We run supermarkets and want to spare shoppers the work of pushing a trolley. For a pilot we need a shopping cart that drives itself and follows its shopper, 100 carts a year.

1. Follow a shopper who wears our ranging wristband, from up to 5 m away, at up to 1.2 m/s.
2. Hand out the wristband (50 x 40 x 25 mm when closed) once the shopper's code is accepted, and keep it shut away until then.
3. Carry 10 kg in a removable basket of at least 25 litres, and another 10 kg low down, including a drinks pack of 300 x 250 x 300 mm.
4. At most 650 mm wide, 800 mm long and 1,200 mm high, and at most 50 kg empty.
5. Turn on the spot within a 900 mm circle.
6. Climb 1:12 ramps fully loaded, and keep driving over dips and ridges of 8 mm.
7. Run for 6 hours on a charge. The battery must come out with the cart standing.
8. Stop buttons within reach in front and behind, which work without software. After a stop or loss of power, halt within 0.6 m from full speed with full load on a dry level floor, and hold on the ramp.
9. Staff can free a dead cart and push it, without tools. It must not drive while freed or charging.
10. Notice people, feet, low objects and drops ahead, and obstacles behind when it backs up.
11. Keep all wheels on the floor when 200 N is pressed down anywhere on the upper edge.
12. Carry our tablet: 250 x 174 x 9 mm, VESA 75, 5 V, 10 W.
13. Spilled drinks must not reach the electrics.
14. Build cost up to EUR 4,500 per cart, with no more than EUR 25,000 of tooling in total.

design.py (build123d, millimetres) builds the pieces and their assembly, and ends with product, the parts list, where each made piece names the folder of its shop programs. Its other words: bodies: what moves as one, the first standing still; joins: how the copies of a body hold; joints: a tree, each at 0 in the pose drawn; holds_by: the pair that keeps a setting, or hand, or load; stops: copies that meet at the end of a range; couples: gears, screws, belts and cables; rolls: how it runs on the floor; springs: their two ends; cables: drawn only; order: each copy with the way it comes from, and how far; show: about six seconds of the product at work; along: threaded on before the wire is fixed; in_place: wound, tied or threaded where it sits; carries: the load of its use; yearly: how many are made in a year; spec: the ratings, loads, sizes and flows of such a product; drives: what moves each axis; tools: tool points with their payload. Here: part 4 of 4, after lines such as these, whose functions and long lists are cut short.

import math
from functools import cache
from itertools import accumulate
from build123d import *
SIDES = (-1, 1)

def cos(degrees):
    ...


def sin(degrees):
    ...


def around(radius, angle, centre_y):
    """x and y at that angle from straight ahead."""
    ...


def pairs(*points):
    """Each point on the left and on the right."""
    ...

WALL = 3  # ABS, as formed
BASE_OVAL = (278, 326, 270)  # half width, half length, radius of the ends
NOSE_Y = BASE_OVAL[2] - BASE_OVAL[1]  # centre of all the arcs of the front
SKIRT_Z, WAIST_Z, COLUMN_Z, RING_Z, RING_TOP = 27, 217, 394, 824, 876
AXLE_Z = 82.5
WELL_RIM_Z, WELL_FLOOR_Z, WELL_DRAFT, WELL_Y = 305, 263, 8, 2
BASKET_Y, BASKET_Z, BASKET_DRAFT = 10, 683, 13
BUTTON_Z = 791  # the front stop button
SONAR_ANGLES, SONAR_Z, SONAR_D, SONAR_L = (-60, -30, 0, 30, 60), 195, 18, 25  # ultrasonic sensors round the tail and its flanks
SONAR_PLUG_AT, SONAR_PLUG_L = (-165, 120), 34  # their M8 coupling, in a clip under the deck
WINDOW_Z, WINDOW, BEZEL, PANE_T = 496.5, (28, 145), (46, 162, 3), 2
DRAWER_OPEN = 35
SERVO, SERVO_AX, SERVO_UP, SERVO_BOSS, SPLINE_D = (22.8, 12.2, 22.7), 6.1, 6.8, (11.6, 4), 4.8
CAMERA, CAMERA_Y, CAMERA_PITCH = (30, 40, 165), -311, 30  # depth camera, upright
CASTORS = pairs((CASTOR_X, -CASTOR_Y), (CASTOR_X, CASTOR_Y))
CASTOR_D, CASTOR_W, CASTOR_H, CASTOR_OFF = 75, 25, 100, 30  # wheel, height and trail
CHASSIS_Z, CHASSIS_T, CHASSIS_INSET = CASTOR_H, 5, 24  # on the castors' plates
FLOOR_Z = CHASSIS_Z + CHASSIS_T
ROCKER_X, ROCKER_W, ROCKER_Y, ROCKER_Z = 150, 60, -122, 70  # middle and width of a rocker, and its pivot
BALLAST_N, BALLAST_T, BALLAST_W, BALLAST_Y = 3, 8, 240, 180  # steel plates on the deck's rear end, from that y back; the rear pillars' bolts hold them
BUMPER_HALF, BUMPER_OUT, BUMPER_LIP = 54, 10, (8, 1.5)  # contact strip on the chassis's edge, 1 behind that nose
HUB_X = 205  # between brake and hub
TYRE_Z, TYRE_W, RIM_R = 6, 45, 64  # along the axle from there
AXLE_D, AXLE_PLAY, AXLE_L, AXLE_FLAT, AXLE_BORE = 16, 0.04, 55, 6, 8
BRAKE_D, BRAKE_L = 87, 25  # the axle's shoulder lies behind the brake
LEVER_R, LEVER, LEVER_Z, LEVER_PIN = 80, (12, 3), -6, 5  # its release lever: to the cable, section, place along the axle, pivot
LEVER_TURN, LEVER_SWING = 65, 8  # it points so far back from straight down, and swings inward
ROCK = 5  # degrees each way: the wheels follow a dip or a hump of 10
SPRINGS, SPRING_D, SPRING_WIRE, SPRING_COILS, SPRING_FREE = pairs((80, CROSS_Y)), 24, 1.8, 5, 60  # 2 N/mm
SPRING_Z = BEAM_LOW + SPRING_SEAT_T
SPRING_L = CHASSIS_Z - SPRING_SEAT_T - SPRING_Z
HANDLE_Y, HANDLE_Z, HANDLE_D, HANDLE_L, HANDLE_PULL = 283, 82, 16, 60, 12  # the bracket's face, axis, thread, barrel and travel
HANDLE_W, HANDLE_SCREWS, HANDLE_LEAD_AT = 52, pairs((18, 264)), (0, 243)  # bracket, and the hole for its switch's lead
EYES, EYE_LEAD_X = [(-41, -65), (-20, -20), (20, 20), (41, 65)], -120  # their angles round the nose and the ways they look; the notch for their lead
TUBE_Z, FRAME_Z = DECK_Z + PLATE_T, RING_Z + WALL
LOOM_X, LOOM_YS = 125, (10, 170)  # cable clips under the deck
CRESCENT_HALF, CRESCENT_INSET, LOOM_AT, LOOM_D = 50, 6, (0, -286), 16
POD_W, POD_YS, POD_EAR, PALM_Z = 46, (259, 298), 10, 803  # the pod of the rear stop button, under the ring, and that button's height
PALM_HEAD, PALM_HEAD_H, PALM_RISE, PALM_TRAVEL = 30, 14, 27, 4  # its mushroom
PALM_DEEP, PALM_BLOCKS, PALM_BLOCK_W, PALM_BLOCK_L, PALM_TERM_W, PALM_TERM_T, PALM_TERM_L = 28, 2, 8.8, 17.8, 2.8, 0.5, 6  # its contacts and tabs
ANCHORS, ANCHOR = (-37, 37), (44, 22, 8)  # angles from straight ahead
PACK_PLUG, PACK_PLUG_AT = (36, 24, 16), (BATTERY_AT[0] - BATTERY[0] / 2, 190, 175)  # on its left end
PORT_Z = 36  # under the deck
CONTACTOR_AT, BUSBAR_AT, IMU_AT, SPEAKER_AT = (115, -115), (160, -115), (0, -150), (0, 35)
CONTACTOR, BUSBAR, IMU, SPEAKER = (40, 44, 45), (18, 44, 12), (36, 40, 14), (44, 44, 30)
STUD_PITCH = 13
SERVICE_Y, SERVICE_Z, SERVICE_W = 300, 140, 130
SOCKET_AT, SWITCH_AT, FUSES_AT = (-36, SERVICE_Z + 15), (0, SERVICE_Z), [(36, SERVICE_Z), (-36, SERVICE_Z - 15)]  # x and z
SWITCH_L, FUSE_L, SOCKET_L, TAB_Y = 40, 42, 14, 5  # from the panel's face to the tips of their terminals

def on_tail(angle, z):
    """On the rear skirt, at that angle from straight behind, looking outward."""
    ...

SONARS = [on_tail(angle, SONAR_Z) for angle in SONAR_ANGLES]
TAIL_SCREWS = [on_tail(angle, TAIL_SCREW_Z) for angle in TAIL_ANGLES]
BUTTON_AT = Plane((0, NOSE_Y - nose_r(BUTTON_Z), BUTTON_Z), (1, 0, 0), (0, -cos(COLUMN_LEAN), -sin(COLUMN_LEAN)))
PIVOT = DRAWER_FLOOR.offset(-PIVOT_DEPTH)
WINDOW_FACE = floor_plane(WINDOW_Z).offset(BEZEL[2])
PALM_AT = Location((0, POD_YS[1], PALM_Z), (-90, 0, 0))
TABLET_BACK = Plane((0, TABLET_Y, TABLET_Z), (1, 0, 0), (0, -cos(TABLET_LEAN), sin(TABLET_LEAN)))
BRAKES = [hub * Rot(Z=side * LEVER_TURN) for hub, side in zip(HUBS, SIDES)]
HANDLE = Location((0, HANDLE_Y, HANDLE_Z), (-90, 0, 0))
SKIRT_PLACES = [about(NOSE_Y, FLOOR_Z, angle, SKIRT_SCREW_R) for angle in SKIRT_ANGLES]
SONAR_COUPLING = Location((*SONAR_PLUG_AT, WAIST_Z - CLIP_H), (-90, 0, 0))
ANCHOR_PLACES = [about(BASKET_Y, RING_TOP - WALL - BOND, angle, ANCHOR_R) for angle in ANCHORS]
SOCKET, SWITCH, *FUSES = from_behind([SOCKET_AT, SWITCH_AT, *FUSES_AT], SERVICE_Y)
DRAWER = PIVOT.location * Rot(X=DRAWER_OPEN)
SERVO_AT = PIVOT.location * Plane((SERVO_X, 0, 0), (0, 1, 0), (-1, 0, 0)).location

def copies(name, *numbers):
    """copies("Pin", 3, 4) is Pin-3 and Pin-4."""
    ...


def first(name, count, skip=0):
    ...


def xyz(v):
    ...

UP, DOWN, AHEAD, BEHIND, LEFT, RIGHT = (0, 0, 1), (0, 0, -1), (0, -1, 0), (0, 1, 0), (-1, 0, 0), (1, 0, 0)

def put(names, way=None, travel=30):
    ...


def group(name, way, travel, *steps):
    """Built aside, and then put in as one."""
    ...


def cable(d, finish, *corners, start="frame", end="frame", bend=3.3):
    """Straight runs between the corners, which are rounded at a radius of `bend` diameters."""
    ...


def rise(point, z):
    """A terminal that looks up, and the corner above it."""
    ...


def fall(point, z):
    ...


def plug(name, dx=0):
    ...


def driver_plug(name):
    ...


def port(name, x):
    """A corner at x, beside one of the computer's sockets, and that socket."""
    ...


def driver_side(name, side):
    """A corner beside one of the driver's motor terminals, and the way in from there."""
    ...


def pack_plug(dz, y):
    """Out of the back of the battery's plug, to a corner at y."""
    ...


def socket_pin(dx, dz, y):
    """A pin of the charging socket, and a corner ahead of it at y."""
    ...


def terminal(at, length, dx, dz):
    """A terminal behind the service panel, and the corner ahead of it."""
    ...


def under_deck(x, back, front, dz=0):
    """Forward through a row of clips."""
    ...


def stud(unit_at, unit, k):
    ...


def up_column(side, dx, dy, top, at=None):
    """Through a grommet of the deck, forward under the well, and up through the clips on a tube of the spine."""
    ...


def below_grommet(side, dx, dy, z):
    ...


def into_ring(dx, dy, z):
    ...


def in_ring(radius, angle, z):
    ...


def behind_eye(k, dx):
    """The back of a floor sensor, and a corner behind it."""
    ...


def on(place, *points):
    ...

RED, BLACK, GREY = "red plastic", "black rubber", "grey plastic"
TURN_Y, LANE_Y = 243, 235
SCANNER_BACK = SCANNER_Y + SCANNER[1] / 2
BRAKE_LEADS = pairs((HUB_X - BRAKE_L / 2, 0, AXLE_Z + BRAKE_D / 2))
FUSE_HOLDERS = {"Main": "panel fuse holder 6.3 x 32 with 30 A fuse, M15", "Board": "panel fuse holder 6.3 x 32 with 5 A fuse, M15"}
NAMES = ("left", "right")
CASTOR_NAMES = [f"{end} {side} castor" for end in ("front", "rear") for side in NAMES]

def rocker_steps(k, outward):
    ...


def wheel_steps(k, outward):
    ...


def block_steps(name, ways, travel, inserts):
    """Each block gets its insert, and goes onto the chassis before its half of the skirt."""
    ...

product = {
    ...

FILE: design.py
    "joints": [
        {"name": "rockers", "type": "hinge", "on": "frame", "moves": "rockers", "at": [0, ROCKER_Y, ROCKER_Z], "axis": [1, 0, 0], "range": [-ROCK, ROCK]},
        *[{"name": f"{name} wheel", "type": "hinge", "on": "rockers", "moves": f"{name} wheel", "at": [side * (HUB_X + TYRE_Z + TYRE_W / 2), 0, AXLE_Z], "axis": [1, 0, 0]}
          for name, side in zip(NAMES, SIDES)],
        *[{"name": f"{name} swivel", "type": "hinge", "on": "frame", "moves": f"{name} fork", "at": [x, y, CHASSIS_Z], "axis": [0, 0, 1]}
          for name, (x, y) in zip(CASTOR_NAMES, CASTORS)],
        *[{"name": f"{name} wheel", "type": "hinge", "on": f"{name} fork", "moves": f"{name} wheel", "at": [x, y + CASTOR_OFF, CASTOR_D / 2], "axis": [1, 0, 0]}
          for name, (x, y) in zip(CASTOR_NAMES, CASTORS)],
        {"name": "drawer", "type": "hinge", "on": "frame", "moves": "drawer", "at": xyz(PIVOT.origin), "axis": [1, 0, 0], "range": [-DRAWER_OPEN, 0]},
        # The buttons and the release handle latch, the main switch has its detent, and the brakes' springs return their levers, inside the bought units.
        {"name": "release handle", "type": "slide", "on": "frame", "moves": "release handle", "at": xyz(HANDLE.position), "axis": [0, 1, 0], "range": [0, HANDLE_PULL],
         "holds_by": ["Release handle-1", "Release handle body-1"]},
        *[{"name": f"{name} brake lever", "type": "hinge", "on": "rockers", "moves": f"{name} brake lever", "at": xyz(*on(place, (0, 0, LEVER_Z))), "axis": xyz(Plane(place).y_dir),
           "range": [0, LEVER_SWING]} for name, place in zip(NAMES, BRAKES)],
        {"name": "rear stop button", "type": "slide", "on": "frame", "moves": "rear stop button", "at": xyz(PALM_AT.position), "axis": [0, -1, 0], "range": [0, PALM_TRAVEL]},
        {"name": "stop button", "type": "slide", "on": "frame", "moves": "stop button", "at": xyz(BUTTON_AT.origin), "axis": xyz(-BUTTON_AT.z_dir), "range": [0, PALM_TRAVEL]},
        {"name": "main switch", "type": "hinge", "on": "frame", "moves": "switch knob", "at": xyz(SWITCH.position), "axis": [0, 1, 0], "range": [0, 90],
         "holds_by": ["Main switch knob-1", "Main switch-1"]},
    ],
    "stops": [{"joint": "rockers", "at": at, "between": [f"Rocker-{k}", f"{name}-{k}"]} for k in (1, 2) for at, name in ((ROCK, "Buffer"), (-ROCK, "Tip buffer"))],
    "springs": [{"copy": f"Spring-{k}", "from": ["rockers", [x, y, SPRING_Z]], "to": ["frame", [x, y, SPRING_Z + SPRING_L]]} for k, (x, y) in enumerate(SPRINGS, 1)],
    "couples": [{"follows": f"{name} brake lever", "drive": "release handle", "ratio": LEVER_SWING / HANDLE_PULL, "cable": True} for name in NAMES],
    "drives": [
        *[{"joint": f"{name} wheel", "by": [f"Hub motor stator-{k}", f"Hub motor rotor-{k}"], "rated": 6.5, "peak": 15, "speed": 840, "brake": True} for k, name in enumerate(NAMES, 1)],
        {"joint": "drawer", "by": ["Servo case-1", "Servo horn-1"], "rated": 0.06, "peak": 0.18, "speed": 500},
    ],
    "rolls": {"along": [0, -1, 0], "wheels": [[f"{name} wheel", f"Tyre-{k}"] for k, name in enumerate(NAMES, 1)]
              + [[f"{name} wheel", f"Castor wheel-{k}"] for k, name in enumerate(CASTOR_NAMES, 1)]},
    "tools": [{"on": "Basket-1", "at": [0, BASKET_Y, BASKET_Z + WALL], "payload_kg": 10}, {"on": "Well-1", "at": [0, WELL_Y, WELL_FLOOR_Z + WALL], "payload_kg": 10}],
    "carries": [{"on": ["Basket-1"], "newtons": 100}, {"on": ["Well-1"], "newtons": 100}],
    # Rails. 25.9 V: battery, 30 A fuse, main switch, then the contactor to the motor driver (11 A rated, 24 A peak), and a 5 A fuse to the control board (2.8 A at most).
    #        25.9 V 0.8 A: from the control board through the first contacts of both stop buttons, for the contactor's coil and both brakes.
    #        12 V 2.5 A: converter on the control board, for computer and laser scanner.
    #        5 V 3.2 A: converter on the control board, for tablet, servo, anchors, ultrasonic, floor and inertial sensors, contact strip, and its own controller.
    #        5 V USB: computer, for depth camera and speaker.
    # Each rail has its own family of plugs on the board, so that no lead fits a socket of another voltage.
    # Hub motors, their Hall sensors and encoders: one cable each through the hollow axle to the motor driver, which is on the board's RS485 bus.
    # A stop button, a blown fuse or a dead battery drops the contactor and closes both brakes, whose coils are clamped at 37 V to let go in 50 ms:
    # 2 x 4 N m stop the loaded cart from 1.2 m/s in 0.6 m, and hold it on a 1:12 ramp. The release handle then frees it to be pushed.
    # The buttons' second contacts, and an interlock loop, gate the returns of coil and brakes without the controller. The release handle's switch opens
    # that loop, and the charger's plug, which bridges two pins of its socket, shorts it: the cart can't drive while it is freed or on charge.
    # The controller reads both stop channels, the interlock, the contact strip and the contactor's auxiliary contact, and stays stopped until it is cleared on the tablet.
    # Red leads and the black minus leads are single wires; the others are sheathed cables, drawn without their plugs
    "cables": [
        # battery to main fuse, main fuse to main switch, main switch to contactor, contactor to driver
        cable(4, RED, *pack_plug(0, LANE_Y), (FUSES_AT[0][0], LANE_Y, PACK_PLUG_AT[2]), (FUSES_AT[0][0], LANE_Y, SERVICE_Z + TAB_Y), terminal(FUSES_AT[0], FUSE_L, 0, TAB_Y)[0]),
        cable(4, RED, *terminal(FUSES_AT[0], FUSE_L, 0, -TAB_Y), *terminal(SWITCH_AT, SWITCH_L, 0, -2 * TAB_Y)[::-1]),
        cable(4, RED, *terminal(SWITCH_AT, SWITCH_L, 2, 2 * TAB_Y), (2, TURN_Y, 208), *under_deck(LOOM_X - 2.1, 205, -70), *fall(stud(CONTACTOR_AT, CONTACTOR, -1), 195)),
        cable(4, RED, (CONTACTOR_AT[0] - 8, CONTACTOR_AT[1] + STUD_PITCH, 154), (85, CONTACTOR_AT[1] + STUD_PITCH, 154), *fall(driver_plug("plus"), 159)),
        # battery minus to the busbar, busbar to driver
        cable(4, BLACK, *pack_plug(7.5, LANE_Y), (20, LANE_Y, 190), (70, LANE_Y, 204), *under_deck(LOOM_X + 2.1, 220, -60), *fall(stud(BUSBAR_AT, BUSBAR, -1), 190)),
        cable(4, BLACK, *rise(stud(BUSBAR_AT, BUSBAR, 1), 145), (135, -70, 145), (75, -60, 159), (25, -60, 159), *fall(driver_plug("minus"), 159)),
        # charging socket to the battery's plug: plus, minus and thermistor
        cable(5, BLACK, *socket_pin(0, -2.5, TURN_Y + 1), *pack_plug(-7.5, TURN_Y + 1)[::-1]),
        # interlock loop: the release handle's switch to the charging socket, and on to the control board
        cable(2.5, GREY, *rise((*HANDLE_LEAD_AT, HANDLE_Z + HANDLE_D / 2 - 1), 116), (-22, 255, 116), (-22, 255, SOCKET_AT[1] + 2.5), *socket_pin(2.5, 2.5, 268)[::-1]),
        cable(3, GREY, *socket_pin(-2, 2.5, 262), (-46, 252, 206), (-112, 222, 208), *under_deck(-LOOM_X + 2, 195, -20, -1.5), (-92, -75, 205), *fall(plug("interlock"), 170)),
        # Bowden cables from the brakes' levers to the release handle, slack enough for the rockers
        *[cable(5, BLACK, *on(place, (LEVER_R, 0, LEVER_Z - LEVER[1] / 2), (LEVER_R, 0, -HUB_X + 4)), (side * 4, 165, HANDLE_Z), (side * 4, HANDLE_Y - HANDLE_L, HANDLE_Z),
                start=f"{name} brake lever", end="release handle", bend=14) for name, side, place in zip(NAMES, SIDES, BRAKES)],
        # hub motors: three phases, Hall sensors and encoder
        *[cable(6, BLACK, (side * (HUB_X - BRAKE_L - AXLE_L), 0, AXLE_Z), (side * 100, 0, AXLE_Z), (side * 100, 0, 140), *driver_side(name, side), start="rockers")
          for name, side in zip(NAMES, SIDES)],
        # brakes
        cable(3, GREY, *rise(BRAKE_LEADS[0], 165), (-150, -30, 150), *fall(plug("left brake"), 150), start="rockers"),
        cable(3, GREY, *rise(BRAKE_LEADS[1], 165), (130, -44, 150), (-95, -44, 150), *fall(plug("right brake"), 150), start="rockers"),
        # main switch to the board's fuse at full section, and on to the control board; the board's minus
        cable(4, RED, *terminal(SWITCH_AT, SWITCH_L, -2, 2 * TAB_Y), *terminal(FUSES_AT[1], FUSE_L, 0, TAB_Y)[::-1]),
        cable(2.5, RED, terminal(FUSES_AT[1], FUSE_L, 0, -TAB_Y)[0], (FUSES_AT[1][0], 245, 120), (-56, 254, 126), (-56, 254, 211), (-115, 226, 211),
              *under_deck(-LOOM_X - 2, 200, -15), *fall(plug("supply", 2.5), 200)),
        cable(2.5, BLACK, *rise(stud(BUSBAR_AT, BUSBAR, 0), 140), (146, -146, 140), (-60, -140, 145), (-100, -128, 145), (-165, -100, 145), *fall(plug("supply", -2.5), 145)),
        # the contactor's coil and auxiliary contact, and the bus to the driver
        cable(3, GREY, *rise(plug("coil"), 156), (-115, -54, 156), (-60, -54, 150), (80, -54, 150), (80, CONTACTOR_AT[1], 130), (CONTACTOR_AT[0] - CONTACTOR[0] / 2, CONTACTOR_AT[1], 130)),
        cable(3, GREY, *rise(plug("driver"), 157), *fall(driver_plug("bus"), 157)),
        # the bus to the ultrasonic sensors: its loop lets the rear skirt come back 280 before the coupling is undone
        cable(3, GREY, *on(SONAR_COUPLING, (0, 0, -SONAR_PLUG_L / 2), (0, 0, -40)), *under_deck(-LOOM_X + 1, 40, -28, 2), (-104, -100, 205), *fall(plug("sonar"), 165)),
        cable(3, GREY, *on(SONAR_COUPLING, (0, 0, 1.5 * SONAR_PLUG_L), (0, 0, 72), (0, 80, 72), (-13, 80, -15), (-13, 15, -15)), *on(SONARS[0].location, (-4, 0, -45), (-4, 0, -SONAR_L))),
        *[cable(3, GREY, *on(a.location, (4, 0, -SONAR_L), (4, 0, -37)), *on(on_tail(sum(angles) / 2, SONAR_Z).location, (0, 0, -32)), *on(b.location, (-4, 0, -37), (-4, 0, -SONAR_L)))
          for a, b, *angles in zip(SONARS, SONARS[1:], SONAR_ANGLES, SONAR_ANGLES[1:])],
        # the bus to the floor sensors, from one to the next; the contact strip
        cable(2.5, GREY, *rise(plug("floor"), 165), (EYE_LEAD_X, -200, WAIST_Z - 4), (EYE_LEAD_X, -226, WAIST_Z - 4), *behind_eye(0, -5)[::-1]),
        *[cable(2.5, GREY, *behind_eye(k, 5), *(pairs((35, SCANNER_BACK + 6, WAIST_Z - 4)) if k == 1 else []), *behind_eye(k + 1, -5)[::-1]) for k in range(3)],
        cable(2.5, GREY, *rise((*around(BASE_OVAL[2] - CHASSIS_INSET + 3, 2 - BUMPER_HALF, NOSE_Y), FLOOR_Z + BUMPER_LIP[1]), 138), (-115, -175, 138), *fall(plug("bumper"), 138)),
        # computer: 12 V and RS-232; laser scanner: 12 V and Ethernet; speaker; inertial sensor
        cable(4, BLACK, *rise(plug("computer"), WAIST_Z - PORT_Z), *port("power", plug("computer")[0])),
        cable(3, GREY, *rise(plug("serial"), 163), (-84, -45, 163), *port("serial", -84)),
        cable(3, BLACK, *rise(plug("scanner"), 152), (-112, -135, 152), (-70, -172, 152), (-12, -172, 152), (-12, -215, 160), (-12, SCANNER_BACK, 160)),
        cable(4, "blue plastic", (10, SCANNER_BACK, 160), (10, -164, 165), (-72, -164, 165), (-72, -62, 168), *port("scanner", -72)),
        cable(3, BLACK, (SPEAKER_AT[0] - SPEAKER[0] / 2, SPEAKER_AT[1], 120), (-55, SPEAKER_AT[1], 120), (-70, 20, 160), (-108, -20, 168), *port("speaker", -108)),
        cable(3, GREY, *rise(plug("imu"), 134), (-90, -164, 134), (-45, IMU_AT[1], 134), (-45, IMU_AT[1], 113), (-IMU[0] / 2, IMU_AT[1], 113)),
        # up the column: depth camera, drawer servo, stop buttons, the two anchors, and the tablet's 5 V with its USB line
        cable(4, BLACK, *port("camera", -72)[::-1], (-72, -141, 174), (-10, -141, 174), below_grommet(1, 3, 0, 174), *up_column(1, 3, 0, WINDOW_Z - CAMERA[2] / 2, (0, -290))),
        cable(3, BLACK, *rise(plug("servo"), 190), (-140, -178, 180), (-10, -178, 180), below_grommet(1, -3, -3, 190), *up_column(1, -3, -3, 615), (58, -261, 635), (58, -261, 682), *on(SERVO_AT, (SERVO_AX + 20, 0, -12), (SERVO_AX, 0, -12))),
        cable(3.5, GREY, *rise(plug("stop"), 160), (-96, -105, 170), (-72, -146, 194), below_grommet(-1, -3, 3, 194), *up_column(-1, -3, 3, 775), *on(BUTTON_AT.location, (-5.8, -6.7, 1 - PALM_DEEP - PALM_TERM_L))),
        *[cable(3, GREY, *rise(plug(f"{name} anchor"), 186 - 3 * side), (-110, -165, 186 - 3 * side), below_grommet(-1, 3 * side, -3, 186 - 3 * side), *up_column(-1, 3 * side, -3, 760),
                *into_ring(3 * side, 3, 857), (side * 70, -272, 857), *on(place, (-side * 60, 0, -5), (-side * ANCHOR[0] / 2, 0, -5)))
          for name, side, place in zip(NAMES, SIDES, ANCHOR_PLACES)],
        cable(3, BLACK, *rise(plug("tablet", -1.5), 200), (-140, -142, 200), (-35, -142, 200), below_grommet(-1, 3, 3, 200), *up_column(-1, 3, 3, 760),
              *into_ring(-2.5, -3, 912), (20, -268, 914), (62, -268, 914), *on(TABLET_BACK.location, (64, -50, -22), (64, -50, 0))),
        # the USB line leaves that lead at the board's plug, for the computer
        cable(3, BLACK, *rise(plug("tablet", 1.5), 165), (-125, -105, 175), *port("tablet", -85)),
        # both stop channels go on from the front button, over the hoop and round inside it, to the rear button
        cable(3.5, GREY, *on(BUTTON_AT.location, (4.4, -6.7, -PALM_DEEP - PALM_TERM_L)), *rise((2.5, LOOM_AT[1] - 2.5, BUTTON_Z - 5), 851), in_ring(270, 15, 851), in_ring(257.5, 30, 850), in_ring(256.5, 40, 838),
              *[in_ring(255.3, angle, FRAME_Z + 2) for angle in range(50, 171, 10)], *fall((4.4, POD_YS[1] - PALM_DEEP - PALM_TERM_L + 1, PALM_Z + 7), FRAME_Z + 2)),
    ],
    "order": [
        put("Chassis-1"),
        put(first("Buffer", 2) + first("Tip buffer", 2), DOWN), put(first("Spring seat", 2), DOWN), put(first("Spring seat screw", 2), DOWN), put("Chassis grommet-1", UP),
        put("Grommet strip-1", LEFT, 200), put("Grommet strip-2", RIGHT, 200),
        put(first("Pillar", 8), UP), put(first("Pillar bolt", 2), DOWN),
        *[put([f"Castor {part}-{k}" for part in ("plate", "fork", "wheel")], DOWN) for k in range(1, 5)],
        *[{"put": first("Castor bolt", 16)[skip::2], "path": [[0, 0, -25], [side * 5, 0, 0], [0, 0, -90]]} for skip, side in enumerate(SIDES)], put(first("Castor nut", 12), UP),
        *group("axle", DOWN, 100, put("Rocker shaft-1"), *rocker_steps(1, LEFT), *rocker_steps(2, RIGHT), put("Cross bar-1", DOWN), put(first("Cross bar bolt", 4), DOWN),
               put(first("Spring seat", 2, 2), UP), put(first("Spring seat screw", 2, 2), UP), put(first("Spring", 2), UP), put(first("Packer", 2), UP)),
        put(first("Shaft bolt", 2), DOWN, 90),
        *wheel_steps(1, LEFT), *wheel_steps(2, RIGHT),
        put("Handle bracket-1", DOWN, 100), put(first("Handle bracket screw", 2), DOWN, 100),
        put(["Release handle body-1", "Release handle-1"], BEHIND, 90),
        {"put": ["Release handle nut-1"], "path": [[0, -HANDLE_L - 5, 0], [0, 0, -100]]},
        put("Contact strip-1", AHEAD, 60),
        put(first("Battery runner", 2), UP, 150), put(first("Runner screw", 4), UP, 150),
        *block_steps("Tail", [UP] * 4, 150, [place.z_dir for place in TAIL_SCREWS]), put(first("Tail block screw", 8), UP, 150),
        put(["Motor driver-1", "Contactor-1", "Minus busbar-1", "Inertial sensor-1", "Speaker-1"], UP, 150), put(first("Unit screw with thread lock", 12), UP, 150),
        put(first("Board standoff", 4), UP, 150), put("Control board-1", UP, 150), put(first("Board screw", 4), UP, 150),
        *group("service panel", UP, 150, put("Service panel-1"),
               put(["Main switch-1", "Main switch knob-1"], AHEAD, 60), put("Main switch nut-1", BEHIND),
               put([f"{name} fuse holder-1" for name in FUSE_HOLDERS], BEHIND, 60), put([f"{name} fuse holder nut-1" for name in FUSE_HOLDERS], AHEAD, 50),
               put("Charging socket-1", AHEAD, 50), put("Charging socket nut-1", BEHIND)),
        *group("scanner", UP, 150, put("Scanner bracket-1"), put(["Laser scanner-1", *first("Liner standoff", 2)], UP), put(first("Scanner screw", 4), DOWN, 80)),
        put(first("Bracket screw", 4), UP, 160),
        put("Slit liner-1", UP, 60), put(first("Liner screw", 2), UP, 60),
        *group("deck", UP, 80, put("Deck-1"), put(first("Clinch nut", 8), DOWN), put(first("Deck grommet", 2), UP), put("Computer-1", DOWN), put(first("Computer screw", 4), UP),
               put(first("Cable clip", 5, 4) + first("Floor sensor", 4), DOWN), put(["Sonar socket-1", "Sonar plug-1"], BEHIND, 40)),
        put(first("Pillar bolt", 2, 2) + first("Liner top screw", 2), UP),
        *[put(name, UP) for name in first("Ballast plate", BALLAST_N)], put(first("Ballast bolt", 2), UP, 50),
        *group("spine", UP, 30, put("Spine sole-1"), put(first("Spine tube", 2), UP), put(first("Gusset", 2), BEHIND, 160), put("Spine brace-1", BEHIND, 180), put("Spine head-1", UP),
               put(first("Rivet nut", 4), BEHIND), put(copies("Cable clip", 1, 3), (1, 0, 0)), put(copies("Cable clip", 2, 4), (-1, 0, 0))),
        put(first("Spine bolt", 4), UP, 40),
        put("Depth camera-1", AHEAD, 70), put(first("Camera screw", 2), BEHIND),
        put([*first("Front cover block", 2), "Left cover block-1", "Right cover block-1"], UP), put(first("Cover washer", 4), UP), put(first("Cover screw", 4), UP),
        *group("base cover", UP, 620, put("Base cover-1"), {"put": ["Lower insert-1"], "path": [[0, 15, 0], [0, 0, 120]]}),
        put(first("Well standoff", 4), UP, 200), put("Well plate-1", UP, 600),
        put("Well-1", UP, 600), put(first("Well sealing washer", 4), UP, 140), put(first("Well screw", 4), UP, 140), put("Well seal-1", UP, 600),

        *group("column", AHEAD, 160, put("Column front-1"),
               *group("insert", BEHIND, 150, put("Upper insert-1"), put(first("Ear insert", 4), BEHIND), put("Camera window-1", WINDOW_FACE.z_dir),
                      *group("drawer box", -PIVOT.z_dir, 90, put("Drawer housing-1"),
                             *group("drawer", PIVOT.z_dir, 80, put("Drawer bin-1"), put("Drawer front-1", Plane(DRAWER).z_dir)),
                             put("Drawer pin-1", (-1, 0, 0)), put(["Servo case-1", "Servo horn-1"], (1, 0, 0)), put(first("Servo screw", 2), (1, 0, 0))),
                      put(first("Housing screw", 4), -PIVOT.z_dir, 70)),
               put(["Stop button body-1", "Stop button-1"], BUTTON_AT.z_dir), put("Stop button nut-1", -BUTTON_AT.z_dir, 110),
               put("Stop button contacts-1", -BUTTON_AT.z_dir, 110)),
        put(first("Low column screw", 2), BEHIND, 80), put("Column back-1", BEHIND, 60), put(first("High column screw", 2), BEHIND, 60),
        put(first("Strut washer", 4), BEHIND), put(first("Strut washer", 4, 4), BEHIND),
        put(first("Strut", 2), BEHIND), put(first("Strut screw", 4), BEHIND), put(first("Basket pad", 2), UP),
        put("Ring bottom-1", UP),
        *group("ring frame", UP, 30, put("Hoop-1"), put("Crescent-1", AHEAD, 180), put("Rail-1", UP), put(first("Rail screw", 4), DOWN), put(first("Foot standoff", 4), UP),
               put("Ring grommet-1", UP)),
        put(first("Head screw", 4), UP, 50),
        *[step for k in range(1, 7) for step in group(f"ring block {k}", UP, 60, put(f"Ring block-{k}"), put(f"Ring insert-{k}", DOWN))],
        put(first("Ring screw", 4), DOWN, 40),
        *group("stop pod", DOWN, 50, put("Stop pod-1"), put(["Stop button body-2", "Stop button-2"], BEHIND),
               {"put": ["Stop button nut-2"], "path": [[0, -10, 0], [0, 0, 50]]}, put("Stop button contacts-2", UP, 50)),
        put(first("Pod screw", 2), DOWN, 50),
        *group("ring top", UP, 70, put("Ring top-1"), put(first("Tracking anchor", 2), DOWN, 60), put("Rail stay-1", AHEAD, 60),
               put(["Left rail collar-1", "Right rail collar-1"], UP, 60)),
        put("Tablet foot-1", UP), put(first("Foot screw", 4), UP, 150),
        put(["Tablet-1", "Tablet screen-1"], TABLET_BACK.z_dir), put(first("Tablet screw with thread lock", 4), -TABLET_BACK.z_dir, 60),
        *block_steps("Skirt", [-Plane(place).y_dir for place in SKIRT_PLACES], 60, [DOWN] * 4), put(first("Skirt washer", 4), DOWN, 90), put(first("Skirt screw", 4), DOWN, 90),
        *group("front skirt", AHEAD, 360, put("Front skirt-1"), put(first("Skirt tie", 2), BEHIND, 60)),
        put(["Battery-1", "Battery plug-1"], LEFT, 400), {"put": ["Battery strap-1"], "in_place": "tied"},
        *group("rear skirt", BEHIND, 360, put("Rear skirt-1"),
               *[step for k, place in enumerate(SONARS, 1) for step in (put(f"Ultrasonic sensor-{k}", place.z_dir, 90), put(f"Ultrasonic sensor nut-{k}", -place.z_dir, 280))]),
        *[put(f"Tail {part}-{k}", place.z_dir) for k, place in enumerate(TAIL_SCREWS, 1) for part in ("washer", "screw")],
        put("Basket-1", (0, sin(BASKET_DRAFT), cos(BASKET_DRAFT)), 400),
    ],
    "show": [
        {"move": {"drawer": -DRAWER_OPEN}, "seconds": 0.8},
        {"move": {"roll": 600}, "seconds": 2.2},
        {"move": {"roll": 500, **{f"{name} swivel": 180 * side for name, side in zip(CASTOR_NAMES, 2 * SIDES)}}, "seconds": 0.7},
        {"move": {"roll": 0}, "seconds": 1.6},
        {"move": {"drawer": 0}, "seconds": 0.8},
    ],
    "spec": {
        "grams": 49000,
        "size": [584, 704, 1050],
        "volts": 25.9, "watts": 88, "run_hours": 6,
        "mates": [["Tablet foot-1", "VESA 75"]],
    },
}
